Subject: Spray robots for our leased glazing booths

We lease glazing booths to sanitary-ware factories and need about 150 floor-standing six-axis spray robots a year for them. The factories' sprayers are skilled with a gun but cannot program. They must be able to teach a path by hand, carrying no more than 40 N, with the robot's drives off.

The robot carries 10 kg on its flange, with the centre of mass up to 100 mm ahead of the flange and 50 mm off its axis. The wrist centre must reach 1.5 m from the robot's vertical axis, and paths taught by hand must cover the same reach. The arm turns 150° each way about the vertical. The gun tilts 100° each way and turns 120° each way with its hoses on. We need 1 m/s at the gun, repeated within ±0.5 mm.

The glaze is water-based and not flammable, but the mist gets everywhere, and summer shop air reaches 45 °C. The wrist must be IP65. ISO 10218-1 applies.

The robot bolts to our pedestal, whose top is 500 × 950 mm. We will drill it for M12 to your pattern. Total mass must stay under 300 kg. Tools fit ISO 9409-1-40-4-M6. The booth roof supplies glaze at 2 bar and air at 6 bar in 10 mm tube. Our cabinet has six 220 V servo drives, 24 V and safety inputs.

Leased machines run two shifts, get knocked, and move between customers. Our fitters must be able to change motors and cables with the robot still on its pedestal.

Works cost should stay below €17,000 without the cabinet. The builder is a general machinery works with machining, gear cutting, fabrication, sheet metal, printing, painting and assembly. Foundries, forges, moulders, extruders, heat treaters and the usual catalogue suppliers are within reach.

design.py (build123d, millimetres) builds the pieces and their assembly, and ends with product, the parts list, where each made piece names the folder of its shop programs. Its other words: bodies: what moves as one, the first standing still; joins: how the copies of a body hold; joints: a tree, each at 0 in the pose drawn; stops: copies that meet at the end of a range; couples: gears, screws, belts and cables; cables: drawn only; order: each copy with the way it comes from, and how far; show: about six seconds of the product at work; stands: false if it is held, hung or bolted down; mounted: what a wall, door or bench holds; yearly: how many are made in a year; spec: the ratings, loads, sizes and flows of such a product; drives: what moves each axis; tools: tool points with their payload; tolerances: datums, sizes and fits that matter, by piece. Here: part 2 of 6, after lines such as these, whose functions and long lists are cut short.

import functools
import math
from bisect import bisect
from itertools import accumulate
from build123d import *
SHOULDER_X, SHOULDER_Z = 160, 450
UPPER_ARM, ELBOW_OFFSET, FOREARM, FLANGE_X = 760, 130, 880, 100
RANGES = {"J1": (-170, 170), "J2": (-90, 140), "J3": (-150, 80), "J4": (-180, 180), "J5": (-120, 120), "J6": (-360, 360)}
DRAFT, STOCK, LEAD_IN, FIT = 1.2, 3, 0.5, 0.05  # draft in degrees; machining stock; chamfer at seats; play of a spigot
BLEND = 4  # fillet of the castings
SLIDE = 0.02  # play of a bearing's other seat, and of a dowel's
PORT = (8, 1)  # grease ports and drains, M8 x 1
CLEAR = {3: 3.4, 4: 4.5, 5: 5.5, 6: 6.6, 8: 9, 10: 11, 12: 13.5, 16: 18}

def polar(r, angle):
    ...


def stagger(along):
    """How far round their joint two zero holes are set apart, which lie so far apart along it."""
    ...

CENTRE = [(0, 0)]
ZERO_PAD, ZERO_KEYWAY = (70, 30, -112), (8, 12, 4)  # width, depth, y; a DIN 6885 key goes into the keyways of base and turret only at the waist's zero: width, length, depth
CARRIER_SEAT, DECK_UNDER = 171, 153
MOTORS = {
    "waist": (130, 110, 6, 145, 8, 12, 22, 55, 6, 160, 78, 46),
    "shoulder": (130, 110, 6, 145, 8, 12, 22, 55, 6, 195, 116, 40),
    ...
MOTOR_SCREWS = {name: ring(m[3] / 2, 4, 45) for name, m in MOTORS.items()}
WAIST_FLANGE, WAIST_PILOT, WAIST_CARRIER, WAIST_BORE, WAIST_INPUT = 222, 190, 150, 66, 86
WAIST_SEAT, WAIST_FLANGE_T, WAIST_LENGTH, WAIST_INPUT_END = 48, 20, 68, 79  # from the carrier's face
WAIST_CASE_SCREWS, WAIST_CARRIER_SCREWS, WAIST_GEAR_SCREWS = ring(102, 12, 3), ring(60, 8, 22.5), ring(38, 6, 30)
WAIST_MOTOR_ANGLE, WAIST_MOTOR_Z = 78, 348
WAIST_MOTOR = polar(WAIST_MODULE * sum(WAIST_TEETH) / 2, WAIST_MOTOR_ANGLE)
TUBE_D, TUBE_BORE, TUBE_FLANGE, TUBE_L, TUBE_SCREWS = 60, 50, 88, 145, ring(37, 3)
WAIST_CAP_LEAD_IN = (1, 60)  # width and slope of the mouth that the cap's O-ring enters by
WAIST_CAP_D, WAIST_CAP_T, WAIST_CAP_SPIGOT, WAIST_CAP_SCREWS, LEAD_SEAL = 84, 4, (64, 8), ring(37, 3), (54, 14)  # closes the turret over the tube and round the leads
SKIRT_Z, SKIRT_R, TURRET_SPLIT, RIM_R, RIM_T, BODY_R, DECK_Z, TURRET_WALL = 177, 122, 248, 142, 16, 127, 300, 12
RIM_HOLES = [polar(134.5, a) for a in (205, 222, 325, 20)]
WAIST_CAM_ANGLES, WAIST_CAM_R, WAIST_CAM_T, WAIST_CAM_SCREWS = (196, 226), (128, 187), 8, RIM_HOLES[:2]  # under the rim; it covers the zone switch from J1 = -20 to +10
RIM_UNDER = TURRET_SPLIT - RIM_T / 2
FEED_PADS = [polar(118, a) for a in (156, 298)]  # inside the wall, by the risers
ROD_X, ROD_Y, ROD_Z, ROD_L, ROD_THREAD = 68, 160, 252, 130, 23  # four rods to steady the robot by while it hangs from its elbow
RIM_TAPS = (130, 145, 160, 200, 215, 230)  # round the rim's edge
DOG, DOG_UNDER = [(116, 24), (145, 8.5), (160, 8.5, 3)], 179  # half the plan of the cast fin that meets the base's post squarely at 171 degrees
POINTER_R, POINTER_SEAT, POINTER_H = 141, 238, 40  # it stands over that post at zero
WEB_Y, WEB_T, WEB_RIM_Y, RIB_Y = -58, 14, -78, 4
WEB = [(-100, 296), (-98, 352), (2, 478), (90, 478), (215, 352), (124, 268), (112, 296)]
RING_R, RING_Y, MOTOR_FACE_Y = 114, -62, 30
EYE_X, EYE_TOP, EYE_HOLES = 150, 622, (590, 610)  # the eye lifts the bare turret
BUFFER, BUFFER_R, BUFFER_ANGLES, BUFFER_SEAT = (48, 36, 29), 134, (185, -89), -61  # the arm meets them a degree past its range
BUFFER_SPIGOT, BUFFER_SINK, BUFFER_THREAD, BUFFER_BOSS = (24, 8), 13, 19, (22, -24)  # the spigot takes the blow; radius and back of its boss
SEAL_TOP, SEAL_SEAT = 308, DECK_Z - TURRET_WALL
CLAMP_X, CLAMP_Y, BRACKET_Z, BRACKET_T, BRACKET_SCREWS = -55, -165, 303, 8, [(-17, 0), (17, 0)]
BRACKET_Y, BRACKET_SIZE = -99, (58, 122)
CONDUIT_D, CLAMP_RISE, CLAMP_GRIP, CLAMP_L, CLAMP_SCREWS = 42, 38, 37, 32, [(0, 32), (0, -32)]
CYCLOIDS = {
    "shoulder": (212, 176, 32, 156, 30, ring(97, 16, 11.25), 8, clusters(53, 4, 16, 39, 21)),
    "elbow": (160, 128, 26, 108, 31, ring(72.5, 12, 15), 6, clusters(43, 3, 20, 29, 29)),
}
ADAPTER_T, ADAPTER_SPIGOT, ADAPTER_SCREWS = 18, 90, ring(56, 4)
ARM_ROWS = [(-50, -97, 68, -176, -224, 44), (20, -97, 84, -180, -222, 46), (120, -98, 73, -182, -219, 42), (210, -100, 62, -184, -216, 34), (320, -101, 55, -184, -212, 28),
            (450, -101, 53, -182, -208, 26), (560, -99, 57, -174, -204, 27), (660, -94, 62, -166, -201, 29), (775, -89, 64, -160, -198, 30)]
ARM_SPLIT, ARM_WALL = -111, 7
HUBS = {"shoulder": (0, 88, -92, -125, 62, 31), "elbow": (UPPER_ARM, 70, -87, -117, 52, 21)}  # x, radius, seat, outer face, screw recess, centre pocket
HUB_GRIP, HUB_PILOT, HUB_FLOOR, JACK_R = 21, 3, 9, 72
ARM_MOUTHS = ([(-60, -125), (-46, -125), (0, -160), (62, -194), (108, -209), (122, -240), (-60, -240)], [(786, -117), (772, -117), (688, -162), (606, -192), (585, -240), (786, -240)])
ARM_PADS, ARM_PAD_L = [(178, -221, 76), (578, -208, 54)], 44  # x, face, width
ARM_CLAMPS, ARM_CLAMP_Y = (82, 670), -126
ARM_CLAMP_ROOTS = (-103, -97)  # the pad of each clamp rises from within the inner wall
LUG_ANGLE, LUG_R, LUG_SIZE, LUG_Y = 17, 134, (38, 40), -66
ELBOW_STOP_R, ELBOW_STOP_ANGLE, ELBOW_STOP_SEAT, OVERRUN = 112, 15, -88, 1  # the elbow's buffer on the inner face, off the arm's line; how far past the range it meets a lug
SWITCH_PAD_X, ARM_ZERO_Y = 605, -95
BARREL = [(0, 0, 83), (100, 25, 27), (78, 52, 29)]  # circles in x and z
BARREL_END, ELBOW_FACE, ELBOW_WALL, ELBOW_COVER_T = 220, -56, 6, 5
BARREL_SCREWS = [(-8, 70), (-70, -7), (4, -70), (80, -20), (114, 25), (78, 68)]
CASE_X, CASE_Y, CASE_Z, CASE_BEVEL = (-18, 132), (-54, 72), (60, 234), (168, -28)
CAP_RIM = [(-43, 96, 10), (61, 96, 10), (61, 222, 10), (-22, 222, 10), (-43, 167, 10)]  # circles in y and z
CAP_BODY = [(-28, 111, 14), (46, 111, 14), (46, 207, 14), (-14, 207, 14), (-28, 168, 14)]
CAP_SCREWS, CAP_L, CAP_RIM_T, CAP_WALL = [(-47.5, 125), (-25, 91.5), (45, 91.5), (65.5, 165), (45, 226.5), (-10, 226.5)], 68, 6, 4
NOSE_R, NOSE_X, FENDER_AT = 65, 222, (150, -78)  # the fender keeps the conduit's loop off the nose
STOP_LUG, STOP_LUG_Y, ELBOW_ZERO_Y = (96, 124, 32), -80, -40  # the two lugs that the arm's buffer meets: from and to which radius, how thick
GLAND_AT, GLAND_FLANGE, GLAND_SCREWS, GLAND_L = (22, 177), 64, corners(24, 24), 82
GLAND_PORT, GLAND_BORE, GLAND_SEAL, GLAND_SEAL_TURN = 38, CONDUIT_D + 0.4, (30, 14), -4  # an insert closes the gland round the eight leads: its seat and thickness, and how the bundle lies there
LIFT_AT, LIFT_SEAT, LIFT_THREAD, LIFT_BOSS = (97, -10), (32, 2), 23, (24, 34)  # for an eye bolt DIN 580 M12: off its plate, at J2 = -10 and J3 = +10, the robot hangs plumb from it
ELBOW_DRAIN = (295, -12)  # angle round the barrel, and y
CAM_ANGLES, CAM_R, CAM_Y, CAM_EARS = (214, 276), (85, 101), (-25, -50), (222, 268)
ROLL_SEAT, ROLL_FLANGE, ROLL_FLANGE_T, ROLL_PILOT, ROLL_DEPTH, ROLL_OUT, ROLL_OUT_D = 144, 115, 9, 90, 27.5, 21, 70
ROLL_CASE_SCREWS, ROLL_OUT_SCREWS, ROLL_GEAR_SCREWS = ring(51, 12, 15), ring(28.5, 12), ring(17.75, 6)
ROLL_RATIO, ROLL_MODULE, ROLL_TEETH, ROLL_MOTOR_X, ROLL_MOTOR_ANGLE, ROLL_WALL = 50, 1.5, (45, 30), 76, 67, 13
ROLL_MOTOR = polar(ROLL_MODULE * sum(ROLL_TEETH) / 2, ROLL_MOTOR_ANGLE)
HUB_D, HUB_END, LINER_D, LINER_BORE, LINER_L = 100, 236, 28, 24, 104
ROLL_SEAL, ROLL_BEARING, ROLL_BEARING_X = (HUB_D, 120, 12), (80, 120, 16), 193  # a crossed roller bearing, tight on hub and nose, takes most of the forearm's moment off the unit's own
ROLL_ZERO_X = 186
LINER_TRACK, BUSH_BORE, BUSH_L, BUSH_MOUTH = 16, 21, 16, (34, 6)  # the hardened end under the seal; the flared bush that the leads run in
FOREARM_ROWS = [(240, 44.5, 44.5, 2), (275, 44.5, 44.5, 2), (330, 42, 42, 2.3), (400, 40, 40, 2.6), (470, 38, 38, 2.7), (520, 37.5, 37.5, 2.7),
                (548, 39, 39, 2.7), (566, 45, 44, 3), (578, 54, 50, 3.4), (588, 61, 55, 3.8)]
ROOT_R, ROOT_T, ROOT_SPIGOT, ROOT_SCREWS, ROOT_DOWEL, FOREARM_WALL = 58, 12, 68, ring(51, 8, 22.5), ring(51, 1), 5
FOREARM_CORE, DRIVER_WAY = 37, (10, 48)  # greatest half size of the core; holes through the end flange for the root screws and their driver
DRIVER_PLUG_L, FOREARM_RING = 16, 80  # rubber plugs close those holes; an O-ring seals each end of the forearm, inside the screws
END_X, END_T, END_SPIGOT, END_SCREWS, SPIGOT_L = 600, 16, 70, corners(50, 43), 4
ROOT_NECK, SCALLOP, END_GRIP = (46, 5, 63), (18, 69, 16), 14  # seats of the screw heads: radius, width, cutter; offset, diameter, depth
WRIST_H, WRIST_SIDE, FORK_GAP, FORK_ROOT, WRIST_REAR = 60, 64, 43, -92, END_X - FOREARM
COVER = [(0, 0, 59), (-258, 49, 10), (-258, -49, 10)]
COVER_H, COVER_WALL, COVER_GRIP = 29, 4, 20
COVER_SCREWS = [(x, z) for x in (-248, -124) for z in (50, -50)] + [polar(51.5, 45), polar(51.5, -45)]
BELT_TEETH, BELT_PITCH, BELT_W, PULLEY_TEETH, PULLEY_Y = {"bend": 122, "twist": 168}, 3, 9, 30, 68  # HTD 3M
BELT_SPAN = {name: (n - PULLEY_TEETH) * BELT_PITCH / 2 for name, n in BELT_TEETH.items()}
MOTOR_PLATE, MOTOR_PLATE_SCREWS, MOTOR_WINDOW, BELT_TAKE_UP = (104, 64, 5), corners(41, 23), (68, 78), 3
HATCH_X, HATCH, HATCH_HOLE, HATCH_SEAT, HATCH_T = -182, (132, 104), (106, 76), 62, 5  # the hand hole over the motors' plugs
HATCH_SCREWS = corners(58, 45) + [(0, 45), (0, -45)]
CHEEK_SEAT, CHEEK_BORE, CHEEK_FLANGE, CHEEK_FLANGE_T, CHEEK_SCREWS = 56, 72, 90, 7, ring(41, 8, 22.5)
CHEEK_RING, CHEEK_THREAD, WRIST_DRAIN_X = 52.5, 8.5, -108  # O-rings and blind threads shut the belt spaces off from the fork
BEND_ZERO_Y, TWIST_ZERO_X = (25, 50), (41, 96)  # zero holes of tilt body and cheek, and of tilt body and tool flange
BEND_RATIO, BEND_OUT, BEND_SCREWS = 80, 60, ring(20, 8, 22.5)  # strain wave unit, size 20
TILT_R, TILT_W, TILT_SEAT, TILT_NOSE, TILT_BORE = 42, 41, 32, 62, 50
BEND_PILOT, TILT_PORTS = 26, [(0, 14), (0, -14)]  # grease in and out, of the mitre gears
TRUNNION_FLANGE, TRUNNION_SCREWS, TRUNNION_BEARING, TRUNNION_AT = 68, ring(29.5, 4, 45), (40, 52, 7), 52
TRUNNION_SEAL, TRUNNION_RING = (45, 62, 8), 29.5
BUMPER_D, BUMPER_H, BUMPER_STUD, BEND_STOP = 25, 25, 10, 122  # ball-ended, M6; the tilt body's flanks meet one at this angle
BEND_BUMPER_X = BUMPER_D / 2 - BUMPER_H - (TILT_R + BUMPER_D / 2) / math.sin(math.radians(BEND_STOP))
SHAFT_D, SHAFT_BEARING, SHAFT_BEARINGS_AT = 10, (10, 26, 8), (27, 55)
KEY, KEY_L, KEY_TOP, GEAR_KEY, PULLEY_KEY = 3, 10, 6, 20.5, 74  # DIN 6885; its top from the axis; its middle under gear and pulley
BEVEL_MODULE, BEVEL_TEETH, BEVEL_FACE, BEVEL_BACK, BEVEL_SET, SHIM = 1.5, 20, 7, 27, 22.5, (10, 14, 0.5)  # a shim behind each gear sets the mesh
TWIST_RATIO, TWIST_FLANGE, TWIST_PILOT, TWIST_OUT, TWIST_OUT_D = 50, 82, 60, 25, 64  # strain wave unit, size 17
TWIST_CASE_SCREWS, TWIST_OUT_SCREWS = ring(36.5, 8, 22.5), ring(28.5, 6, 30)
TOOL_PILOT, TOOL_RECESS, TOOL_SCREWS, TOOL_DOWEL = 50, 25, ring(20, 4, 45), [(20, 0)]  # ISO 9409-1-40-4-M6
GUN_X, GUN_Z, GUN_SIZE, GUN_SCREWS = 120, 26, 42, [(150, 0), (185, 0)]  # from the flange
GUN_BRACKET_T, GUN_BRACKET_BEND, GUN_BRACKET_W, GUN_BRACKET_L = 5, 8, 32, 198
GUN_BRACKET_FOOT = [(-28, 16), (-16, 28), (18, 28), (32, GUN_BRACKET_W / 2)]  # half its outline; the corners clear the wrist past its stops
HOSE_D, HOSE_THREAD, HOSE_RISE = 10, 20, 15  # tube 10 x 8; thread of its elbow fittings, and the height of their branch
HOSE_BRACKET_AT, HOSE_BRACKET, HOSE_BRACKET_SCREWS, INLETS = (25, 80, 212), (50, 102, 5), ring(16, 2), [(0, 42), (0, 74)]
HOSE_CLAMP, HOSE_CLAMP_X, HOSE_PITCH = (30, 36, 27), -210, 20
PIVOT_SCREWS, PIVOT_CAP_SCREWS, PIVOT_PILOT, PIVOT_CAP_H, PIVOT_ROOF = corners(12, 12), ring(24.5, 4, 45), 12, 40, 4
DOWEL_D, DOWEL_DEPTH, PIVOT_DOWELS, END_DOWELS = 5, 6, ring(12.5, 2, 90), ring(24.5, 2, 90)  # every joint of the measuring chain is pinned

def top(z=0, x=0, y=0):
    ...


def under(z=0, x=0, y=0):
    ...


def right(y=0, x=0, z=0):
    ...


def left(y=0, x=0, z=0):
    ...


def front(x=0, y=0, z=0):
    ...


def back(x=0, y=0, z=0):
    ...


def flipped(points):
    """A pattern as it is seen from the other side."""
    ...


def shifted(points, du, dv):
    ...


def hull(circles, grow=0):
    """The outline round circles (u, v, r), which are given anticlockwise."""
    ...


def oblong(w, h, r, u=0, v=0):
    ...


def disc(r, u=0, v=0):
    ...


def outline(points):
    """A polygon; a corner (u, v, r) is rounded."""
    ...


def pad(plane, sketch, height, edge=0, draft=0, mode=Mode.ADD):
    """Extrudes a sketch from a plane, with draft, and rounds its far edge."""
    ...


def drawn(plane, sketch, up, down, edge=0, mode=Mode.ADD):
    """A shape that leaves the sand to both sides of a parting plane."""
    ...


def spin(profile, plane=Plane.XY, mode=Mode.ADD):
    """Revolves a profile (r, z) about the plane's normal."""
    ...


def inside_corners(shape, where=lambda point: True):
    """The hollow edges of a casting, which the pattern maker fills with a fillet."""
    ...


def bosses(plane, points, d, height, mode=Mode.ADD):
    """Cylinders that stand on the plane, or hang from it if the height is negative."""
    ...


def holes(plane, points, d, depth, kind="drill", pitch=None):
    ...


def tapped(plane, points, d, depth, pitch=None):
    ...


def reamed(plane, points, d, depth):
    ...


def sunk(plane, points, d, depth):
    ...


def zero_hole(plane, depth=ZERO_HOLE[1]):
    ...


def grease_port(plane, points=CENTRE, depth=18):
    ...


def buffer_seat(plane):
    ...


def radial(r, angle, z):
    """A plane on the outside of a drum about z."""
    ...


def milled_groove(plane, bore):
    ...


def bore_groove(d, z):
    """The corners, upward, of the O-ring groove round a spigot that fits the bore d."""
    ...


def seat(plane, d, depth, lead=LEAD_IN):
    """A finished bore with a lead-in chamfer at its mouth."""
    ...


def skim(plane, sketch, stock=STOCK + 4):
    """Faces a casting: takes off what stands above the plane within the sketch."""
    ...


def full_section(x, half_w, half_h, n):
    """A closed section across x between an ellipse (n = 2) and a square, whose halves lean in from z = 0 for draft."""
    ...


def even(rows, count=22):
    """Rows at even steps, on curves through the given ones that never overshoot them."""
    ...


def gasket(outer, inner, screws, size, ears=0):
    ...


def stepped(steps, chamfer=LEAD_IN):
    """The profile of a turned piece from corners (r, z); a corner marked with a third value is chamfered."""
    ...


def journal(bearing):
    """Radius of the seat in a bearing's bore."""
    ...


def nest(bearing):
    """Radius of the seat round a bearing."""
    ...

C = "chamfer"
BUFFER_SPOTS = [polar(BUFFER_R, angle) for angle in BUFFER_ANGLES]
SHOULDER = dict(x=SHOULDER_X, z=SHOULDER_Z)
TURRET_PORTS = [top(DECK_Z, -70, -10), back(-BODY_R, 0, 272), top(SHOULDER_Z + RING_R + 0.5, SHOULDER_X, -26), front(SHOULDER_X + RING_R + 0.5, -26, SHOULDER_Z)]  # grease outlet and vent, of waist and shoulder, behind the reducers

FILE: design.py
@functools.cache
def turret_outside():
    split, low = TURRET_SPLIT, SKIRT_Z - STOCK
    with BuildPart() as body:
        spin([(0, low), (SKIRT_R - 0.5, low), (SKIRT_R + 1, split - RIM_T / 2, BLEND), (RIM_R - 0.3, split - RIM_T / 2, 2), (RIM_R, split), (RIM_R - 0.3, split + RIM_T / 2, 2),
              (BODY_R, split + RIM_T / 2, 2), (BODY_R - 1, DECK_Z, 5), (50, DECK_Z, BLEND), (47, SEAL_TOP, 2), (0, SEAL_TOP)])
        for x in (ROD_X, -ROD_X):
            drawn(top(split), oblong(26, 2 * (ROD_Y + STOCK), 2, x), ROD_Z + 14 - split, split + 14 - ROD_Z)
        drawn(top(split), oblong(42, 28, 12, 6 - POINTER_R), 10, split + STOCK - POINTER_SEAT)
        drawn(top(split), outline([(u, -v, *r) for u, v, *r in DOG] + DOG[::-1]), 10, split - DOG_UNDER)
        # column and pad of the waist motor
        drawn(top(split), disc(47, *WAIST_MOTOR), 30, 14)
        spin([(0, 270), (46, 270), (45, 318, 12), (64, 334), (0, 334)], top(0, *WAIST_MOTOR))
        pad(top(WAIST_MOTOR_Z + STOCK, *WAIST_MOTOR), oblong(134, 134, 16), -14 - STOCK, 3)
        # web with its sloping rim, second rib, shoulder ring, lugs
        pad(right(WEB_Y), outline(WEB), -WEB_T)
        rim = [WEB[0], (*WEB[1], 20), WEB[2], (WEB[2][0] + 12, WEB[2][1] - 9), (WEB[1][0] + 15, WEB[1][1] - 5, 8), (WEB[0][0] + 15, WEB[0][1])]
        pad(right(WEB_Y + 2), outline(rim), WEB_Y + 2 - WEB_RIM_Y, 3)
        pad(right(RIB_Y), outline([(58, 296), (84, 420), (160, 420), (205, 372), WEB[5], WEB[6]]), -WEB_T)
        spin([(0, RING_Y - STOCK), (RING_R + 0.5, RING_Y - STOCK), (RING_R, -20, 14), (87, 18, 10), (86, MOTOR_FACE_Y + STOCK), (0, MOTOR_FACE_Y + STOCK)], left(0, **SHOULDER))
        pad(right(WEB_Y), outline([(0, 470), (2, 536, 8), (70, 546), (90, 470)]), -40, 4)
        pad(right(WEB_Y), outline([(EYE_X - 22, 550), (EYE_X + 22, 550), (EYE_X + 12, EYE_TOP, 4), (EYE_X - 12, EYE_TOP, 4)]), -WEB_T)
        for u, v in BUFFER_SPOTS:
            pad(right(BUFFER_BOSS[1], **SHOULDER), hull([(u, v, BUFFER_BOSS[0]), (0.8 * u, 0.8 * v, BUFFER_BOSS[0] + 1)]), BUFFER_BOSS[1] - BUFFER_SEAT + STOCK)
        pad(top(DECK_Z - 6, CLAMP_X, BRACKET_Y), oblong(54, 22, 6), BRACKET_Z + STOCK - DECK_Z + 6, draft=3)
    return body.part


@functools.cache
def turret_room():
    shoulder, inner, roof = CARRIER_SEAT + WAIST_SEAT, BODY_R - TURRET_WALL - 1, DECK_Z - TURRET_WALL
    pilot = CYCLOIDS["shoulder"][1] / 2 - STOCK
    with BuildPart() as room:
        spin([(0, SKIRT_Z - 12), (110, SKIRT_Z - 12), (110, shoulder - STOCK), (WAIST_PILOT / 2 - STOCK, shoulder - STOCK), (WAIST_PILOT / 2 - STOCK, 245), (inner, 250, 6), (inner, roof, 8),
              (TUBE_D / 2 - 1, roof), (TUBE_D / 2 - 1, SEAL_TOP + 12), (0, SEAL_TOP + 12)])
        bosses(top(DECK_Z), FEED_PADS, 42, 240 - DECK_Z, Mode.SUBTRACT)
        spin([(0, 243), (34, 243, 3), (34, WAIST_MOTOR_Z + 12), (0, WAIST_MOTOR_Z + 12)], top(0, *WAIST_MOTOR))
        spin([(0, RING_Y - 12), (pilot, RING_Y - 12), (pilot, -36), (98, -30, 4), (98, -22, 4), (76, 8, 6), (52, 8), (52, MOTOR_FACE_Y + 12), (0, MOTOR_FACE_Y + 12)], left(0, **SHOULDER))
    return room.part


def make_turret():
    shoulder, motor = CARRIER_SEAT + WAIST_SEAT, top(WAIST_MOTOR_Z, *WAIST_MOTOR)
    reducer, motor_2 = right(RING_Y, **SHOULDER), left(MOTOR_FACE_Y, **SHOULDER)
    _, pilot, depth, _, _, case_screws, _, _ = CYCLOIDS["shoulder"]
    mouth, lead, slope = WAIST_CAP_SPIGOT[0] / 2, WAIST_CAP_LEAD_IN[0], math.tan(math.radians(WAIST_CAP_LEAD_IN[1]))
    with BuildPart() as turret:
        add(turret_outside())
        add(turret_room(), mode=Mode.SUBTRACT)
        skim(under(SKIRT_Z), disc(210))
        seat(under(SKIRT_Z), WAIST_FLANGE + 4, shoulder - SKIRT_Z)
        seat(under(shoulder), WAIST_PILOT, 28)
        tapped(under(shoulder), flipped(WAIST_CASE_SCREWS), 8, 17)
        skim(under(POINTER_SEAT, -POINTER_R), disc(17.5), 4)
        tapped(under(POINTER_SEAT, -POINTER_R), CENTRE, 12, TURRET_SPLIT + 10 - POINTER_SEAT)
        for angle in RIM_TAPS:
            tapped(radial(RIM_R, angle, TURRET_SPLIT), CENTRE, 5, 8)
        skim(right(ZERO_KEYWAY[2] - SKIRT_R, 0, SKIRT_Z), oblong(ZERO_KEYWAY[0], 2 * ZERO_KEYWAY[1], 3.5))
        holes(top(TURRET_SPLIT + RIM_T / 2), RIM_HOLES, 5, RIM_T, "jig")
        tapped(under(RIM_UNDER), flipped(WAIST_CAM_SCREWS), 6, RIM_T)
        seat(under(SEAL_SEAT), 80, 8)
        seat(under(SEAL_SEAT + 8), WAIST_CAP_SPIGOT[0], SEAL_TOP - SEAL_SEAT - 7)
        spin([(0, 0), (0, -lead * slope), (mouth, -lead * slope), (mouth + lead, 0)], top(SEAL_TOP), Mode.SUBTRACT)
        tapped(top(SEAL_TOP), WAIST_CAP_SCREWS, 4, 7)
        skim(motor, oblong(138, 138, 16), 4)
        seat(motor, MOTORS["waist"][1], 7)
        tapped(motor, MOTOR_SCREWS["waist"], 8, 14)
        skim(top(BRACKET_Z, CLAMP_X, BRACKET_Y), oblong(70, 32, 11), 4)
        tapped(top(BRACKET_Z, CLAMP_X, BRACKET_Y), BRACKET_SCREWS, 6, 9.5)
        skim(reducer, disc(RING_R + 2), 4)
        seat(reducer, pilot, depth + 1)
        tapped(reducer, case_screws, 8, 18)
        for angle in BUFFER_ANGLES:
            skim(right(BUFFER_SEAT, **SHOULDER), Rot(0, 0, angle) * oblong(BUFFER[1] + 14, BUFFER[0] + 32, 8.5, BUFFER_R + 4), 18)
        for u, v in BUFFER_SPOTS:
            buffer_seat(right(BUFFER_SEAT, SHOULDER_X + u, SHOULDER_Z + v))
        holes(right(WEB_Y, EYE_X, EYE_HOLES[0]), CENTRE, 11, WEB_T)
        reamed(right(WEB_Y, EYE_X, EYE_HOLES[1]), CENTRE, 6.02, WEB_T)  # a pin goes through it into the upright arm, for the shoulder's zero
        holes(back(-1, -38, 520), CENTRE, 10, 20, "jig")
        skim(motor_2, disc(92), 4)
        seat(motor_2, MOTORS["shoulder"][1], 22)
        tapped(motor_2, MOTOR_SCREWS["shoulder"], 8, 15)
        for x in (ROD_X, -ROD_X):
            for end in (right(-ROD_Y, x, ROD_Z), left(ROD_Y, x, ROD_Z)):
                skim(end, oblong(34, 36, 10.5), 4)
                tapped(end, CENTRE, 10, ROD_THREAD)
        for port in TURRET_PORTS:
            grease_port(port)
    return turret.part


def sector(angles, radii, ramp=0):
    """A cam's outline; its outer edge ends so many degrees short."""
    (a, b), (inner, outer) = angles, radii
    arcs = [[polar(r, angle) for angle in (a + short, (a + b) / 2, b - short)] for r, short in ((inner, 0), (outer, ramp))]
    return Face(Wire([Edge.make_three_point_arc(*arcs[1]), Edge.make_line(arcs[1][2], arcs[0][2]), Edge.make_three_point_arc(*arcs[0][::-1]), Edge.make_line(arcs[0][0], arcs[1][0])]))


def make_waist_cam():
    with BuildPart() as cam:
        pad(top(), sector(WAIST_CAM_ANGLES, WAIST_CAM_R), WAIST_CAM_T)
        holes(top(WAIST_CAM_T), WAIST_CAM_SCREWS, CLEAR[6], WAIST_CAM_T)
    return cam.part


def make_clamp_bracket():
    width, length = BRACKET_SIZE
    with BuildPart() as bracket:
        pad(top(), oblong(width, length, 8, 0, 13 - length / 2), BRACKET_T)
        holes(top(BRACKET_T), BRACKET_SCREWS, CLEAR[6], BRACKET_T, "laser")
        tapped(top(BRACKET_T, 0, CLAMP_Y - BRACKET_Y), CLAMP_SCREWS, 6, BRACKET_T)
    return bracket.part


# ---------------------------------------------------------------- Upper arm
ARM_TIES = [(x, side * width / 4) for x, _, width in ARM_PADS for side in (1, -1)]  # in line with the pads' threads, to hold the casting down on the mill
ELBOW_STOP = polar(ELBOW_STOP_R, 180 - ELBOW_STOP_ANGLE)  # in x and z, from the elbow
ELBOW_ZERO = stagger(ELBOW_ZERO_Y - ARM_ZERO_Y) / 2


def elbow_stop(w, h, r):
    """An outline round the elbow's buffer, on the arm's inner face."""
    return Pos(UPPER_ARM, 0) * Rot(0, 0, 180 + ELBOW_STOP_ANGLE) * oblong(w, h, r, ELBOW_STOP_R)


def arm_beam(wall):
    sections = []
    for x, inner, w, bevel, outer, flat in ARM_ROWS:
        def half(y):
            return w - wall - abs(y - ARM_SPLIT) * math.tan(math.radians(DRAFT + 0.4))
        split = ARM_SPLIT - wall
        side = [(inner - wall, half(inner), 6), (split, w - wall), (bevel + wall / 2, half(bevel), 22 - wall), (outer + wall, flat - wall / 2, 10 - wall)]
        sections.append((front(x) * outline(side + [(p[0], -p[1], *p[2:]) for p in side[::-1]])).outer_wire())
    return Solid.make_loft(sections)


def arm_hubs(mode):
    """Both hubs, and the pads of the conduit clamps beside them."""
    for x, r, hub_seat, face, recess, pocket in HUBS.values():
        inner = hub_seat + HUB_PILOT + STOCK
        spin([(0, inner), (r - 0.7, inner), (r, ARM_SPLIT), (r - 0.4, face, 2), (0, face)], left(0, x), mode)
    for x, root, toward in zip(ARM_CLAMPS, ARM_CLAMP_ROOTS, (-1, 1)):
        pad(right(root), oblong(CLAMP_L + 20, 82, 6, x + 9 * toward), root - ARM_CLAMP_Y + STOCK - 1, draft=3, mode=mode)


@functools.cache
def arm_outside():
    with BuildPart() as body:
        add(arm_beam(0))
        for x, face, width in ARM_PADS:
            pad(right(face + 14), oblong(ARM_PAD_L, width, 5, x), 14, 1.5, 3)
        for mouth in ARM_MOUTHS:
            pad(top(-100), outline(mouth), 200, mode=Mode.SUBTRACT)
        arm_hubs(Mode.ADD)
        pad(left(-104), Rot(0, 0, LUG_ANGLE) * oblong(*LUG_SIZE, 4, LUG_R), LUG_Y + 104, 2, DRAFT)  # meets the buffers
        pad(left(-104), oblong(40, 60, 8, SWITCH_PAD_X), 12, 1.5, 3)  # pad for a zone switch at the elbow
        pad(left(-104), elbow_stop(BUFFER[1] + 4, BUFFER[0] + 2, 6), ELBOW_STOP_SEAT + STOCK + 104, draft=3)
        drawn(left(ARM_SPLIT), oblong(20, 40, 2, 8 - HUBS["shoulder"][1]), 14, 10)  # gate pad
    return body.part


@functools.cache
def arm_room():
    with BuildPart() as room:
        add(arm_beam(ARM_WALL))
        pad(front(ARM_ROWS[0][0] - 5, -60), oblong(130, 200, 1), 85, mode=Mode.SUBTRACT)
        pad(front(UPPER_ARM - 30, -52), oblong(130, 200, 1), 85, mode=Mode.SUBTRACT)
        arm_hubs(Mode.SUBTRACT)
        pad(right(-92), disc(19, UPPER_ARM + ELBOW_STOP[0], ELBOW_STOP[1]), 32, draft=3, mode=Mode.SUBTRACT)
        for x, _, hub_seat, face, recess, pocket in HUBS.values():
            spin([(0, face - 5), (recess - STOCK, face - 5), (recess - STOCK, hub_seat - HUB_GRIP - STOCK), (pocket, hub_seat - HUB_GRIP - STOCK), (pocket - 2, hub_seat - HUB_FLOOR, 4), (0, hub_seat - HUB_FLOOR)], left(0, x))
    return room.part


def make_upper_arm():
    with BuildPart() as arm:
        add(arm_outside())
        add(arm_room(), mode=Mode.SUBTRACT)
        for name, (x, r, hub_seat, face, recess, _) in HUBS.items():
            output, screws = CYCLOIDS[name][3], CYCLOIDS[name][7]
            skim(left(hub_seat + HUB_PILOT, x), disc(r + 4), 4)
            seat(left(hub_seat + HUB_PILOT, x), output, HUB_PILOT)
            seat(right(face - 4, x), 2 * recess, hub_seat - HUB_GRIP - face + 4, 0)
            holes(right(hub_seat - HUB_GRIP, x), screws, CLEAR[8], HUB_GRIP)
            grease_port(right(hub_seat - HUB_FLOOR, x), depth=HUB_FLOOR)  # the inlet, through the reducer's output
        tapped(right(HUBS["shoulder"][3]), [(-JACK_R, 0)], 8, 33, PORT[1])  # to jack the arm off its pilot
        tapped(right(HUBS["elbow"][3], UPPER_ARM), [polar(61, 0), polar(61, 20)], 5, 10)
        for x in ARM_CLAMPS:
            skim(right(ARM_CLAMP_Y, x), oblong(CLAMP_L + 4, 86, 8.5), 3)
            tapped(right(ARM_CLAMP_Y, x), CLAMP_SCREWS, 6, 11)
        for x, face, width in ARM_PADS:
            tapped(right(face, x), [(0, width / 4), (0, -width / 4)], 6, 16)
        holes(left(ARM_ROWS[1][1]), ARM_TIES, 5, 14, "jig")
        tapped(left(-92, SWITCH_PAD_X), [(0, -16), (0, 0), (0, 16)], 5, 14)
        skim(left(ELBOW_STOP_SEAT), elbow_stop(BUFFER[1] + 14, BUFFER[0] + 12, 10.5), 4)
        buffer_seat(left(ELBOW_STOP_SEAT, UPPER_ARM + ELBOW_STOP[0], ELBOW_STOP[1]))
        reamed(left(ARM_ROWS[1][1], EYE_HOLES[1] - SHOULDER_Z, SHOULDER_X - EYE_X), CENTRE, 6.02, 12)
        zero_hole(top(HUBS["elbow"][1] - 0.5, UPPER_ARM + ELBOW_ZERO, ARM_ZERO_Y))
        skim(left(HUBS["shoulder"][3] - 2), oblong(40, 90, 10.5, -20 - HUBS["shoulder"][1]), 45)  # the gate is milled off
    return arm.part


# ---------------------------------------------------------------- Elbow
ROLL_AXIS = dict(z=ELBOW_OFFSET)
ROLL_MOTOR_AT = dict(y=ROLL_MOTOR[0], z=ELBOW_OFFSET + ROLL_MOTOR[1])
CAM_SCREWS = [polar(sum(CAM_R) / 2, angle) for angle in CAM_EARS]
ELBOW_TIES = CYCLOIDS["elbow"][5][:2]  # these threads go right through, to hold the casting down on the mill
ELBOW_PORTS = [top(CASE_Z[1], 100, 20), left(CASE_Y[1], 106, 108)]  # grease in and out, of the roll gears
ELBOW_DRAIN_PORT = Plane(right(ELBOW_DRAIN[1]).location * radial(BARREL[0][2], ELBOW_DRAIN[0], 0).location)
ROLL_ZERO = stagger(HUB_END + ROOT_T / 2 - ROLL_ZERO_X) / 2
BARREL_SHRINK = (BARREL_END + STOCK) * math.tan(math.radians(DRAFT))


def lug_face(limit, way):
    """The two ends of the face that the arm's buffer meets past that limit of the elbow; the face stands forward by what its draft takes back."""
    angle, aside = limit + way * OVERRUN - 90 - ELBOW_STOP_ANGLE, way * (BUFFER[0] / 2 + (STOP_LUG_Y + 20) * math.tan(math.radians(DRAFT)))
    return [tuple(Vector(r, aside).rotate(Axis.Z, angle))[:2] for r in STOP_LUG[:2]]


def stop_lugs():
    """A horn under the barrel stops the fold; a lug on the case, with a sloping rib behind it, stops the rise."""
    (a, b), (c, d), thick = lug_face(RANGES["J3"][1], 1), lug_face(RANGES["J3"][0], -1), STOP_LUG[2]
    with BuildPart(mode=Mode.PRIVATE) as lugs:
        pad(right(), outline([(*c, 3), (ROLL_MOTOR_X, c[1], 3), (ROLL_MOTOR_X, d[1] + 4, 3), (*d, 3)]), -STOP_LUG_Y, draft=DRAFT)
        pad(top(c[1] - 5), outline([(thick - 10, -90), (thick - 10, STOP_LUG_Y), (ROLL_MOTOR_X + 2, -48), (ROLL_MOTOR_X + 2, -90)]), 50, mode=Mode.SUBTRACT)
        drawn(right(), outline([a, (*b, 3), (b[0] + 13, b[1] + thick, 10), (104, 30)]), -STOP_LUG_Y, 6, 2)
    add(lugs.part)


@functools.cache
def elbow_outside():
    (rear, fore), (y0, y1), (z0, z1), (bevel_z, bevel_y) = CASE_X, CASE_Y, CASE_Z, CASE_BEVEL
    with BuildPart() as body:
        # the case of the roll drive
        side = outline([(rear - 40, z0), (fore, z0, 12), (fore, z1, 30), (rear - 40, z1)])
        pad(right(), side, -y1, 8, DRAFT)
        pad(right(), side, -y0, 8, DRAFT)
        pad(front(rear - 50), outline([(y0, bevel_z), (bevel_y, z1 + 1), (y0 - 10, z1 + 1), (y0 - 10, bevel_z)]), 220, mode=Mode.SUBTRACT)
        pad(top(z0 - 5), outline([(rear - 4.5, 0), (rear - 2.5, 90), (rear - 60, 90), (rear - 60, -90), (rear - 2.5, -90)]), 200, mode=Mode.SUBTRACT)
        pad(right(), oblong(GLAND_FLANGE + 4, GLAND_FLANGE + 4, 8, *GLAND_AT), STOCK - ELBOW_FACE, draft=DRAFT)
        # the nose, whose face stands proud by its stock
        spin([(0, 96), (50, 96), (NOSE_R, 134, 20), (NOSE_R, NOSE_X + 8), (0, NOSE_X + 8)], front(0, **ROLL_AXIS))
        pad(top(z0), outline([(NOSE_X + 4, 0), (NOSE_X + 2, 80), (NOSE_X + 20, 80), (NOSE_X + 20, -80), (NOSE_X + 2, -80)]), 150, mode=Mode.SUBTRACT)
        pad(right(), oblong(46, 40, 6, FENDER_AT[0], ELBOW_OFFSET), STOCK - FENDER_AT[1], draft=DRAFT)
        # the barrel of the elbow drive, with two ears for the cam
        pad(right(), hull(BARREL), -BARREL_END - STOCK, draft=DRAFT)
        pad(right(), hull(BARREL), -ELBOW_FACE - 4, 4, DRAFT)
        pad(right(), disc(BARREL[0][2] - 0.2), STOCK - ELBOW_FACE, draft=DRAFT)
        fillet(inside_corners(body.part), BLEND)
        for angle in CAM_EARS:
            drawn(right(), Rot(0, 0, angle) * oblong(30, 20, 8, sum(CAM_R) / 2 - 5), STOCK - CAM_Y[0], 6)
        stop_lugs()
        pad(left(y1 - 4, HOSE_BRACKET_AT[0], HOSE_BRACKET_AT[2]), oblong(HOSE_BRACKET[0], 20, 6), HOSE_BRACKET_AT[1] + STOCK + 4 - y1, draft=3)
    return body.part


@functools.cache
def elbow_room():
    rear, wall = CASE_X[0], ROLL_MOTOR_X - STOCK
    with BuildPart() as room:
        pad(right(-22), hull(BARREL, -ELBOW_WALL + 0.5), -BARREL_END - 34, draft=DRAFT)
        for u, v in BARREL_SCREWS:
            spin([(0, BARREL_END - 44), (9, BARREL_END - 22), (9, BARREL_END + 20), (0, BARREL_END + 20)], left(0, 1.02 * u, 1.02 * v), Mode.SUBTRACT)
        bosses(right(-20), CENTRE, CYCLOIDS["elbow"][1] - 2 * STOCK, 50)
        pad(right(-20), hull([(101, 25, 18), (88, 48, 17)]), 24, 4)
        inside = [(y + math.copysign(4, 9 - y), z + math.copysign(4, 160 - z), r) for y, z, r in CAP_RIM]
        pad(front(rear + 14), hull(inside, -1), wall - rear - 14)
        pad(front(rear - 14), hull(CAP_BODY, -1), 30)
        pad(top(40), oblong(52, 50, 10, 34, 24), 60)  # the way for the leads of the elbow motor
        bosses(right(-30), [GLAND_AT], GLAND_PORT, 40)
        bosses(front(wall - 1, **ROLL_AXIS), CENTRE, LINER_D - 2, 20)
        bosses(front(wall - 1, **ROLL_MOTOR_AT), CENTRE, MOTORS["roll"][1] - 2 * STOCK, 20)
        pad(front(ROLL_MOTOR_X + ROLL_WALL), hull([(-37, 101, 10), (55, 101, 10), (55, 207, 10), (-14, 207, 10), (-37, 162, 10)]), 35, 6)  # the gears' grease chamber
        bosses(top(CASE_Z[1]), [LIFT_AT], LIFT_BOSS[0], -LIFT_BOSS[1], Mode.SUBTRACT)
        spin([(0, 110), (ROLL_PILOT / 2 - STOCK, 110), (ROLL_PILOT / 2 - STOCK, ROLL_SEAT + STOCK), (55, ROLL_SEAT + STOCK), (55, NOSE_X + 14), (0, NOSE_X + 14)], front(0, **ROLL_AXIS))
    return room.part

def make_elbow_housing():
    reducer, mouth, rear = right(ELBOW_FACE), left(BARREL_END), back(CASE_X[0])
    gland, nose, motor = right(ELBOW_FACE, *GLAND_AT), front(NOSE_X, **ROLL_AXIS), back(ROLL_MOTOR_X, **ROLL_MOTOR_AT)
    bracket = left(HOSE_BRACKET_AT[1], HOSE_BRACKET_AT[0], HOSE_BRACKET_AT[2])
    _, pilot, depth, _, _, case_screws, _, _ = CYCLOIDS["elbow"]
    with BuildPart() as housing:
        add(elbow_outside())
        add(elbow_room(), mode=Mode.SUBTRACT)
        skim(reducer, disc(90), 4)
        seat(reducer, pilot, 36)
        tapped(reducer, case_screws, 6, 18)
        holes(reducer.offset(STOCK), ELBOW_TIES, 5, 40, "jig")
        skim(gland, oblong(80, 80, 11), 4)
        tapped(gland, GLAND_SCREWS, 5, 10)
        skim(right(FENDER_AT[1], FENDER_AT[0], ELBOW_OFFSET), oblong(56, 52, 11), 4)
        tapped(right(FENDER_AT[1], FENDER_AT[0], ELBOW_OFFSET), CENTRE, 8, 13)
        for angle in CAM_EARS:
            skim(right(CAM_Y[0]), Rot(0, 0, angle) * oblong(30, 40, 6.5, CAM_R[0] + 14), 4)
        tapped(right(CAM_Y[0]), CAM_SCREWS, 6, 16)
        holes(right(CAM_Y[0] - STOCK), CAM_SCREWS, 5, 34, "jig")
        skim(mouth, disc(230))
        tapped(mouth, flipped(BARREL_SCREWS), 5, 12)
        skim(rear, oblong(200, 190, 11, 0, CAP_RIM[0][1] + 82.5))
        tapped(rear, [(-y, z) for y, z in CAP_SCREWS], 4, 11)
        skim(motor, oblong(64, 64, 10.5), 4)
        seat(motor, MOTORS["roll"][1], ROLL_WALL)
        tapped(motor, MOTOR_SCREWS["roll"], 4, ROLL_WALL + 2)
        seat(back(ROLL_MOTOR_X - STOCK, **ROLL_AXIS), 40, 10)
        seat(back(ROLL_MOTOR_X + 7, **ROLL_AXIS), LINER_D + 2, 6, 0)
        skim(nose, disc(150))
        seat(nose, 2 * nest(ROLL_BEARING), NOSE_X - ROLL_BEARING_X)
        seat(front(ROLL_BEARING_X, **ROLL_AXIS), ROLL_FLANGE + 1, ROLL_BEARING_X - ROLL_SEAT, 0)
        seat(front(ROLL_SEAT, **ROLL_AXIS), ROLL_PILOT, 30)
        tapped(front(ROLL_SEAT, **ROLL_AXIS), ROLL_CASE_SCREWS, 4, 13)
        for port in ELBOW_PORTS:
            grease_port(port)
        skim(bracket, oblong(HOSE_BRACKET[0] + 12, 32, 11), 4)
        tapped(bracket, HOSE_BRACKET_SCREWS, 5, 9)
        grease_port(ELBOW_DRAIN_PORT, depth=10)
        sunk(top(CASE_Z[1]), [LIFT_AT], *LIFT_SEAT)
        tapped(top(CASE_Z[1] - LIFT_SEAT[1]), [LIFT_AT], 12, LIFT_THREAD)
        zero_hole(back(1 - BARREL[0][2], ELBOW_ZERO_Y, -ELBOW_ZERO))
        zero_hole(top(ELBOW_OFFSET + NOSE_R, ROLL_ZERO_X, ROLL_ZERO))
    return housing.part


def make_elbow_cover():
    with BuildPart() as cover:
        pad(top(), hull(BARREL, -BARREL_SHRINK), ELBOW_COVER_T)
        holes(top(ELBOW_COVER_T), BARREL_SCREWS, CLEAR[5], ELBOW_COVER_T, "laser")
    return cover.part


def make_hose_bracket():
    width, length, thick = HOSE_BRACKET
    with BuildPart() as bracket:
        pad(top(), oblong(width, length, 8, 0, length / 2 - 10), thick)
        holes(top(thick), HOSE_BRACKET_SCREWS, CLEAR[5], thick, "laser")
        tapped(top(thick), INLETS, HOSE_THREAD, thick, 1)
    return bracket.part


def make_elbow_gasket():
    return gasket(hull(BARREL, -BARREL_SHRINK), hull(BARREL, -BARREL_SHRINK - 15), BARREL_SCREWS, 5)


CAP_OUTLINES = [[(-y, z, r) for y, z, r in circles[::-1]] for circles in (CAP_RIM, CAP_BODY)]  # the cap stands along z from its rim; its x is the elbow's -y


@functools.cache
def cap_outside():
    rim, body = CAP_OUTLINES
    with BuildPart() as cap:
        pad(top(-STOCK), hull(rim, 0.2), CAP_RIM_T + STOCK, 1, DRAFT)
        pad(top(CAP_RIM_T - 1), hull(body), CAP_L - CAP_RIM_T + 1, 9, 3)
        fillet(inside_corners(cap.part), BLEND / 2)
    return cap.part


@functools.cache
def cap_room():
    with BuildPart() as room:
        pad(top(-STOCK - 2), hull(CAP_OUTLINES[1], 0.5 - CAP_WALL), CAP_L + STOCK + 2 - CAP_WALL, 5, 3)
    return room.part


def make_roll_cap():
    with BuildPart() as cap:
        add(cap_outside())
        add(cap_room(), mode=Mode.SUBTRACT)
        skim(under(), oblong(300, 320, 40, 0, -160))
        holes(under(), [(-y, -z) for y, z in CAP_SCREWS], CLEAR[4], CAP_RIM_T)
    return cap.part


def make_cap_gasket():
    rim, body = CAP_OUTLINES
    return gasket(hull(rim), hull(body, -1), [(-y, z) for y, z in CAP_SCREWS], 4)


def make_elbow_cam():
    high = CAM_Y[0] - CAM_Y[1]
    with BuildPart() as cam:
        pad(top(), sector(CAM_ANGLES, CAM_R, 2), high)
        holes(top(high), CAM_SCREWS, CLEAR[6], high)
    return cam.part


ADAPTER = stepped([(MOTORS["elbow"][1] / 2, 0, C), (CYCLOIDS["elbow"][1] / 2 - 1, 0, C), (CYCLOIDS["elbow"][1] / 2 - 1, ADAPTER_T), ((ADAPTER_SPIGOT - FIT) / 2, ADAPTER_T),
                   ((ADAPTER_SPIGOT - FIT) / 2, ADAPTER_T + 3, C), (24, ADAPTER_T + 3), (24, 5), (MOTORS["elbow"][1] / 2, 5)])
HUB_X = ROLL_SEAT + ROLL_OUT
HUB_L, HUB_TRACK = HUB_END - HUB_X, (NOSE_X - ROLL_SEAL[2] - HUB_X, HUB_END - ROOT_T - HUB_X)  # where the seal's track starts and ends
HUB_JOURNAL = journal(ROLL_BEARING)
ROLL_HUB = stepped([(LINER_D / 2, 0, C), (ROLL_OUT_D / 2, 0), (ROLL_OUT_D / 2, -HUB_PILOT, C), (39, -HUB_PILOT, C), (39, ROLL_BEARING_X - HUB_X - 6), (HUB_JOURNAL, ROLL_BEARING_X - HUB_X - 2), (HUB_JOURNAL, HUB_TRACK[0] - 0.5), (HUB_D / 2 - 1, HUB_TRACK[0] - 0.5),
                    (HUB_D / 2, HUB_TRACK[0] + 1.5), (HUB_D / 2, HUB_TRACK[1]), (ROOT_R, HUB_TRACK[1]), (ROOT_R, HUB_L, C), (ROOT_SPIGOT / 2, HUB_L, C), (ROOT_SPIGOT / 2, 12), (LINER_D / 2, 12)])
LINER = stepped([(LINER_BORE / 2, 0, C), (LINER_D / 2 + 0.03, 0, C), (LINER_D / 2 + 0.03, 12), ((LINER_D - FIT) / 2, 13), ((LINER_D - FIT) / 2, LINER_L, C), (LINER_BORE / 2, LINER_L, C)])
LINER_BUSH = stepped([(BUSH_BORE / 2, -BUSH_L, C), (LINER_BORE / 2 + 0.04, -BUSH_L, C), (LINER_BORE / 2 + 0.04, 0), (BUSH_MOUTH[0] / 2, 0), (BUSH_MOUTH[0] / 2, BUSH_MOUTH[1], C),
                      (BUSH_MOUTH[0] / 2 - 2, BUSH_MOUTH[1], C), (BUSH_BORE / 2 + 1, BUSH_MOUTH[1] / 2), (BUSH_BORE / 2, 0)])


def make_motor_adapter():
    with BuildPart() as adapter:
        spin(ADAPTER)
        holes(under(), ADAPTER_SCREWS, CLEAR[6], ADAPTER_T)
        tapped(under(), MOTOR_SCREWS["elbow"], 6, 12)
    return adapter.part


def make_roll_hub():
    with BuildPart() as hub:
        spin(ROLL_HUB)
        holes(under(), ROLL_OUT_SCREWS, CLEAR[4], 12)
        tapped(top(HUB_L), ROOT_SCREWS, 5, 7.5)  # blind, with a floor between them and the seal's track
        milled_groove(top(HUB_L), FOREARM_RING)
        reamed(top(HUB_L), ROOT_DOWEL, 6 - SLIDE, 9)
    return hub.part


def make_liner_bush():
    with BuildPart() as bush:
        spin(LINER_BUSH)
    return bush.part


def make_cable_liner():
    with BuildPart() as liner:
        spin(LINER)
    return liner.part


# ---------------------------------------------------------------- Forearm and wrist
@functools.cache
def forearm_outside():
    root, end = HUB_END - SPIGOT_L - STOCK, END_X + SPIGOT_L + STOCK
    with BuildPart() as body:
        spin([(0, root - 2), (ROOT_R, root - 2), (ROOT_R, HUB_END + ROOT_T + 6), (0, HUB_END + ROOT_T + 6)], front())
        pad(front(END_X - END_T - 2), outline([(WRIST_SIDE, 0), (WRIST_SIDE - 1.3, WRIST_H - 2, 12), (1.3 - WRIST_SIDE, WRIST_H - 2, 12), (-WRIST_SIDE, 0), (1.3 - WRIST_SIDE, 2 - WRIST_H, 12), (WRIST_SIDE - 1.3, 2 - WRIST_H, 12)]), 30)
        for a, b in ((root - 10, root), (HUB_END + ROOT_T + STOCK, END_X - END_T - 0.7), (end, end + 10)):  # draft on the faces of both flanges
            pad(right(80), outline([(a, 0), (a - 1.5, 70), (b + 1.5, 70), (b, 0), (b + 1.5, -70), (a - 1.5, -70)]), 160, mode=Mode.SUBTRACT)
        add(Solid.make_loft([full_section(*row) for row in even(FOREARM_ROWS)]))
        fillet(inside_corners(body.part, lambda point: point.X > END_X - 2 * END_T), BLEND)
    return body.part


@functools.cache
def forearm_room():
    rows = [(x, min(w - FOREARM_WALL, FOREARM_CORE) if x > 500 else w - FOREARM_WALL, min(h - FOREARM_WALL, FOREARM_CORE) if x > 500 else h - FOREARM_WALL, min(n, 2.7)) for x, w, h, n in FOREARM_ROWS]
    with BuildPart() as room:
        add(Solid.make_loft([full_section(*row) for row in even([(HUB_END + ROOT_T, *rows[0][1:]), *rows[1:]])]))
        bosses(front(HUB_END - 20), CENTRE, ROOT_SPIGOT - 12, 40)
        bosses(front(END_X - 20), CENTRE, END_SPIGOT - 12, 40)
    return room.part


SCALLOPS = [(y + math.copysign(SCALLOP[0], y), z + math.copysign(SCALLOP[0], z)) for y, z in END_SCREWS]


def make_forearm():
    with BuildPart() as forearm:
        add(forearm_outside())
        add(forearm_room(), mode=Mode.SUBTRACT)
        for face, spigot in ((back(HUB_END), ROOT_SPIGOT), (front(END_X), END_SPIGOT)):
            skim(face.offset(SPIGOT_L), disc(160))
            skim(face, disc(120) - disc((spigot - FIT) / 2), SPIGOT_L)
        holes(back(HUB_END), ROOT_SCREWS, CLEAR[5], ROOT_T + 4)
        holes(front(END_X), END_SCREWS, CLEAR[8], END_T)
        holes(front(END_X), ROOT_SCREWS, *DRIVER_WAY)
        reamed(back(HUB_END), [(-u, v) for u, v in ROOT_DOWEL], 6 + SLIDE, ROOT_T + 1)
        zero_hole(top(ROOT_R - 0.5, HUB_END + ROOT_T / 2, -ROLL_ZERO))
        pad(front(HUB_END + ROOT_T), disc(70) - disc(ROOT_NECK[0]), ROOT_NECK[1], mode=Mode.SUBTRACT)  # seats of the screw heads, faced from behind
        bosses(back(END_X - END_GRIP), SCALLOPS, *SCALLOP[1:], Mode.SUBTRACT)
    return forearm.part


WRIST_MOTORS = {"bend": left, "twist": right}
WRIST_DRAIN, BEND_ZERO = under(-WRIST_H, WRIST_DRAIN_X), stagger(BEND_ZERO_Y[1] - BEND_ZERO_Y[0]) / 2


@functools.cache
def wrist_outside():
    side, rear = WRIST_SIDE + STOCK + 1, WRIST_REAR - STOCK - 1
    with BuildPart() as body:
        plan = outline([(rear, -side, 2), (80, -side), (80, -FORK_GAP), (FORK_ROOT, -FORK_GAP, 10), (FORK_ROOT, FORK_GAP, 10), (80, FORK_GAP), (80, side), (rear, side, 2)])
        drawn(top(), plan, WRIST_H + 2, WRIST_H + 2)
        pad(right(80), hull([(0, 0, WRIST_H), (rear - 20, WRIST_H - 5, 5), (rear - 20, 5 - WRIST_H, 5)]), 160, mode=Mode.INTERSECT)
        pad(top(WRIST_H - 2, HATCH_X), oblong(*HATCH, 10), HATCH_SEAT + STOCK + 2 - WRIST_H, draft=3)
        drawn(top(), oblong(24, 30, 4, BEND_BUMPER_X + STOCK - 12), 15, 15, 2)
    return body.part


@functools.cache
def wrist_room():
    with BuildPart() as room:
        pad(front(WRIST_REAR + 10), oblong(2 * WRIST_SIDE - 18, 2 * WRIST_H - 14, 22), FORK_ROOT - 8 - WRIST_REAR - 10)
        bosses(front(WRIST_REAR), END_SCREWS, 24, 26, Mode.SUBTRACT)
        bosses(front(WRIST_REAR - 14), CENTRE, END_SPIGOT - 2 * STOCK, 30)
        for (name, side), y in zip(WRIST_MOTORS.items(), (40, -40)):
            pad(side(y, -BELT_SPAN[name], 6), oblong(*MOTOR_WINDOW, 6), 40)
        pad(top(WRIST_H - 12, HATCH_X), oblong(*HATCH_HOLE, 10), 28)
    return room.part


def cheek_core():
    with BuildPart() as core:
        bosses(left(-WRIST_SIDE - 14), CENTRE, CHEEK_BORE - 2 * STOCK, 2 * WRIST_SIDE + 28)
    return core.part


def make_wrist_housing():
    rear = back(WRIST_REAR)
    with BuildPart() as housing:
        add(wrist_outside())
        add(wrist_room(), mode=Mode.SUBTRACT)
        add(cheek_core(), mode=Mode.SUBTRACT)
        skim(rear, disc(180))
        seat(rear, END_SPIGOT, 11)
        tapped(rear, END_SCREWS, 8, 18)
        milled_groove(rear, FOREARM_RING)
        for (name, side), sign in zip(WRIST_MOTORS.items(), (1, -1)):
            face = side(sign * WRIST_SIDE)
            skim(face, oblong(560, 260, 40, -110))
            seat(face, CHEEK_FLANGE + 1, WRIST_SIDE - CHEEK_SEAT, 0)
            seat(side(sign * CHEEK_SEAT), CHEEK_BORE, CHEEK_SEAT - FORK_GAP + 1)
            tapped(side(sign * CHEEK_SEAT), CHEEK_SCREWS, 4, CHEEK_THREAD)
            tapped(face, shifted(MOTOR_PLATE_SCREWS, -BELT_SPAN[name], 0), 4, 11)
            tapped(face, COVER_SCREWS, 4, 11)
        skim(top(HATCH_SEAT, HATCH_X), oblong(HATCH[0] + 40, HATCH[1] + 40, 20))
        tapped(top(HATCH_SEAT, HATCH_X), HATCH_SCREWS, 4, 7)
        skim(top(-17), oblong(50, 64, 10.5, BEND_BUMPER_X + 25), 34)
        tapped(front(BEND_BUMPER_X), CENTRE, 6, BUMPER_STUD + 2)
        grease_port(WRIST_DRAIN, depth=9)
        zero_hole(top(WRIST_H, -BEND_ZERO, BEND_ZERO_Y[1]))
    return housing.part


@functools.cache
def cover_outside():
    with BuildPart() as body:
        pad(top(-STOCK), hull(COVER, 0.2), COVER_H + STOCK, 6, 3)
    return body.part


@functools.cache
def cover_room():
    with BuildPart() as room:
        pad(top(-STOCK - 2), hull(COVER, 0.3 - COVER_WALL), COVER_H + STOCK + 2 - COVER_WALL, 3, 3)
        for u, v in COVER_SCREWS:
            pad(top(-STOCK - 2), hull([(u, v, 6), (u + 0.4 * max(u, 0) - 12 * (u < -200), 1.4 * v, 9)]), COVER_H + STOCK, mode=Mode.SUBTRACT)
    return room.part


def make_belt_cover():
    with BuildPart() as cover:
        add(cover_outside())
        add(cover_room(), mode=Mode.SUBTRACT)
        skim(under(), oblong(540, 260, 40, -105))
        sunk(top(COVER_H), COVER_SCREWS, 7.5, COVER_H - COVER_GRIP)
        holes(top(COVER_GRIP), COVER_SCREWS, CLEAR[4], COVER_GRIP)
    return cover.part


def make_cover_gasket():
    return gasket(hull(COVER), hull(COVER, -5), COVER_SCREWS, 4, 12)


def make_hatch():
    with BuildPart() as hatch:
        pad(top(), oblong(*HATCH, 10), HATCH_T)
        holes(top(HATCH_T), HATCH_SCREWS, CLEAR[4], HATCH_T, "laser")
        tapped(top(HATCH_T, HOSE_CLAMP_X - HATCH_X), CENTRE, 5, HATCH_T)
    return hatch.part


def make_hatch_gasket():
    return gasket(oblong(*HATCH, 10), oblong(*HATCH_HOLE, 10), HATCH_SCREWS, 4)


def make_motor_plate():
    length, width, thick = MOTOR_PLATE
    with BuildPart() as plate:
        pad(top(), oblong(length, width, 4), thick)
        holes(top(thick), CENTRE, MOTORS["wrist"][1] + 0.2, thick, "laser")
        for u, v in MOTOR_PLATE_SCREWS:  # slots, to tighten the belt
            pad(top(), hull([(u + way * BELT_TAKE_UP, v, CLEAR[4] / 2) for way in (-1, 1)]), thick, mode=Mode.SUBTRACT)
        tapped(top(thick), MOTOR_SCREWS["wrist"], 4, thick)
    return plate.part


def tilt_outline():
    return right(TILT_W) * hull([(TILT_NOSE - 1, 1 - TILT_R, 1), (TILT_NOSE - 1, TILT_R - 1, 1), (0, 0, TILT_R)])


def make_tilt_body():
    nose = front(TILT_NOSE)
    with BuildPart() as body:
        extrude(tilt_outline(), 2 * TILT_W, (0, -1, 0))
        skim(nose.offset(-16), disc(80) - disc(TILT_W - 0.5), 16)
        seat(left(TILT_W), CHEEK_BORE + 2, TILT_W - TILT_SEAT, 0)
        seat(left(TILT_SEAT), BEND_PILOT, 9)
        holes(left(TILT_SEAT), BEND_SCREWS, CLEAR[4], 8)
        seat(right(-TILT_W), TRUNNION_FLANGE + 1, TILT_W - TILT_SEAT, 0)
        seat(right(-TILT_SEAT), TILT_BORE, 2 * TILT_SEAT - 8)
        tapped(right(-TILT_SEAT), TRUNNION_SCREWS, 4, 12)
        seat(nose, TWIST_PILOT, 21)
        seat(nose.offset(-21), 38, 28, 0)
        tapped(nose, TWIST_CASE_SCREWS, 3, 9)
        grease_port(top(TILT_R), TILT_PORTS, TILT_R - TILT_BORE / 2 + 1)
        zero_hole(top(TILT_R, BEND_ZERO, BEND_ZERO_Y[0]))
        zero_hole(under(-TILT_R, TWIST_ZERO_X[0], stagger(TWIST_ZERO_X[1] - TWIST_ZERO_X[0])))
    return body.part


TRUNNION_JOURNAL, TRUNNION_TRACK = (TRUNNION_BEARING[0] - SLIDE) / 2, (TILT_SEAT + 6, FORK_GAP + TRUNNION_SEAL[2])  # the bearing floats on its journal, a millimetre off the end of the seal's track
TRUNNION = stepped([(nest(SHAFT_BEARING), 27, C), ((TILT_BORE - FIT) / 2, 27, C), *bore_groove(TILT_BORE, TRUNNION_RING), ((TILT_BORE - FIT) / 2, TILT_SEAT), (TRUNNION_FLANGE / 2, TILT_SEAT), (TRUNNION_FLANGE / 2, TRUNNION_TRACK[0]),
                    (TRUNNION_SEAL[0] / 2, TRUNNION_TRACK[0]), (TRUNNION_SEAL[0] / 2, TRUNNION_TRACK[1], C), (TRUNNION_JOURNAL, TRUNNION_TRACK[1]), (TRUNNION_JOURNAL, 63, C),
                    (nest(SHAFT_BEARING), 63, C), (nest(SHAFT_BEARING), 55), (11, 55), (11, 35), (nest(SHAFT_BEARING), 35)])
BEARING_CAP = stepped([(TRUNNION_SEAL[1] / 2, FORK_GAP, C), ((CHEEK_BORE - FIT) / 2, FORK_GAP, C), *bore_groove(CHEEK_BORE, CHEEK_RING), ((CHEEK_BORE - FIT) / 2, CHEEK_SEAT), (CHEEK_FLANGE / 2, CHEEK_SEAT),
                       (CHEEK_FLANGE / 2, CHEEK_SEAT + CHEEK_FLANGE_T, C), (24, CHEEK_SEAT + CHEEK_FLANGE_T), (24, TRUNNION_AT + TRUNNION_BEARING[2]), (nest(TRUNNION_BEARING), TRUNNION_AT + TRUNNION_BEARING[2]), (nest(TRUNNION_BEARING), TRUNNION_TRACK[1], C),
                       (TRUNNION_SEAL[1] / 2, TRUNNION_TRACK[1])])
SLIP = SHAFT_D / 2 - 0.01  # radius under the bevel gear and the pulley
BEVEL_SHAFT = stepped([(0, 12), (SLIP, 12, C), (SLIP, BEVEL_BACK - 1), (journal(SHAFT_BEARING), BEVEL_BACK), (journal(SHAFT_BEARING), 63), (7, 63), (7, PULLEY_Y), (SLIP, PULLEY_Y), (SLIP, 88, C), (0, 88)])
TOOL_L = FLANGE_X - TILT_NOSE - TWIST_OUT
TOOL_FLANGE = stepped([(0, -2), ((20 - FIT) / 2, -2, C), ((20 - FIT) / 2, 0), (TWIST_OUT_D / 2, 0), (TWIST_OUT_D / 2, 5, C), (TOOL_PILOT / 2 - 0.01, 5), (TOOL_PILOT / 2 - 0.01, TOOL_L, C), (TOOL_RECESS / 2, TOOL_L, C), (TOOL_RECESS / 2, TOOL_L - 6), (0, TOOL_L - 6)])


def make_trunnion():
    with BuildPart() as trunnion:
        spin(TRUNNION)
        holes(under(TILT_SEAT), TRUNNION_SCREWS, CLEAR[4], 6)
    return trunnion.part


def make_bearing_cap():
    with BuildPart() as cap:
        spin(BEARING_CAP)
        holes(top(CHEEK_SEAT + CHEEK_FLANGE_T), CHEEK_SCREWS, CLEAR[4], CHEEK_FLANGE_T)
    return cap.part


def key_outline():
    """Along the second axis of its plane."""
    return hull([(0, way * (KEY_L - KEY) / 2, KEY / 2) for way in (1, -1)])


def keyseat(z):
    skim(front(KEY_TOP - KEY, 0, z), key_outline(), KEY)


def make_bevel_shaft():
    with BuildPart() as shaft:
        spin(BEVEL_SHAFT)
        keyseat(GEAR_KEY)
        keyseat(PULLEY_KEY)
    return shaft.part


def make_tool_flange():
    with BuildPart() as flange:
        spin(TOOL_FLANGE)
        holes(under(), TWIST_OUT_SCREWS, CLEAR[3], 5)
        tapped(top(TOOL_L), TOOL_SCREWS, 6, TOOL_L)
        reamed(top(TOOL_L), TOOL_DOWEL, 5.98, TOOL_L)
        zero_hole(back(-TOOL_PILOT / 2, 0, TOOL_L - FLANGE_X + TWIST_ZERO_X[1]))
    return flange.part


def make_gun_bracket():
    """Along z from the tool flange; x is up, toward the gun's back."""
    t, high = GUN_BRACKET_T, GUN_Z + GUN_SIZE / 2
    with BuildPart() as bracket:
        pad(right(GUN_BRACKET_W / 2), outline([(0, 0), (high + t, 0, GUN_BRACKET_BEND + t), (high + t, GUN_BRACKET_L), (high, GUN_BRACKET_L), (high, t, GUN_BRACKET_BEND), (0, t)]), GUN_BRACKET_W)
        pad(top(), outline(flipped(GUN_BRACKET_FOOT) + GUN_BRACKET_FOOT[::-1]), t)
        holes(top(t), TOOL_SCREWS, CLEAR[6], t, "laser")
        holes(top(t), TOOL_DOWEL, 6.2, t, "laser")
        holes(front(high + t), [(v, u) for u, v in GUN_SCREWS], CLEAR[6], t, "laser")
    return bracket.part


# ---------------------------------------------------------------- Teaching arm
def socket(plane):
    """The face that takes a pivot's flange or a plate: pilot hole, four threads, two dowel holes."""
    holes(plane, CENTRE, PIVOT_PILOT, 4, "sink")
    tapped(plane, PIVOT_SCREWS, 4, 11.5)
    reamed(plane, PIVOT_DOWELS, DOWEL_D - SLIDE, DOWEL_DEPTH)
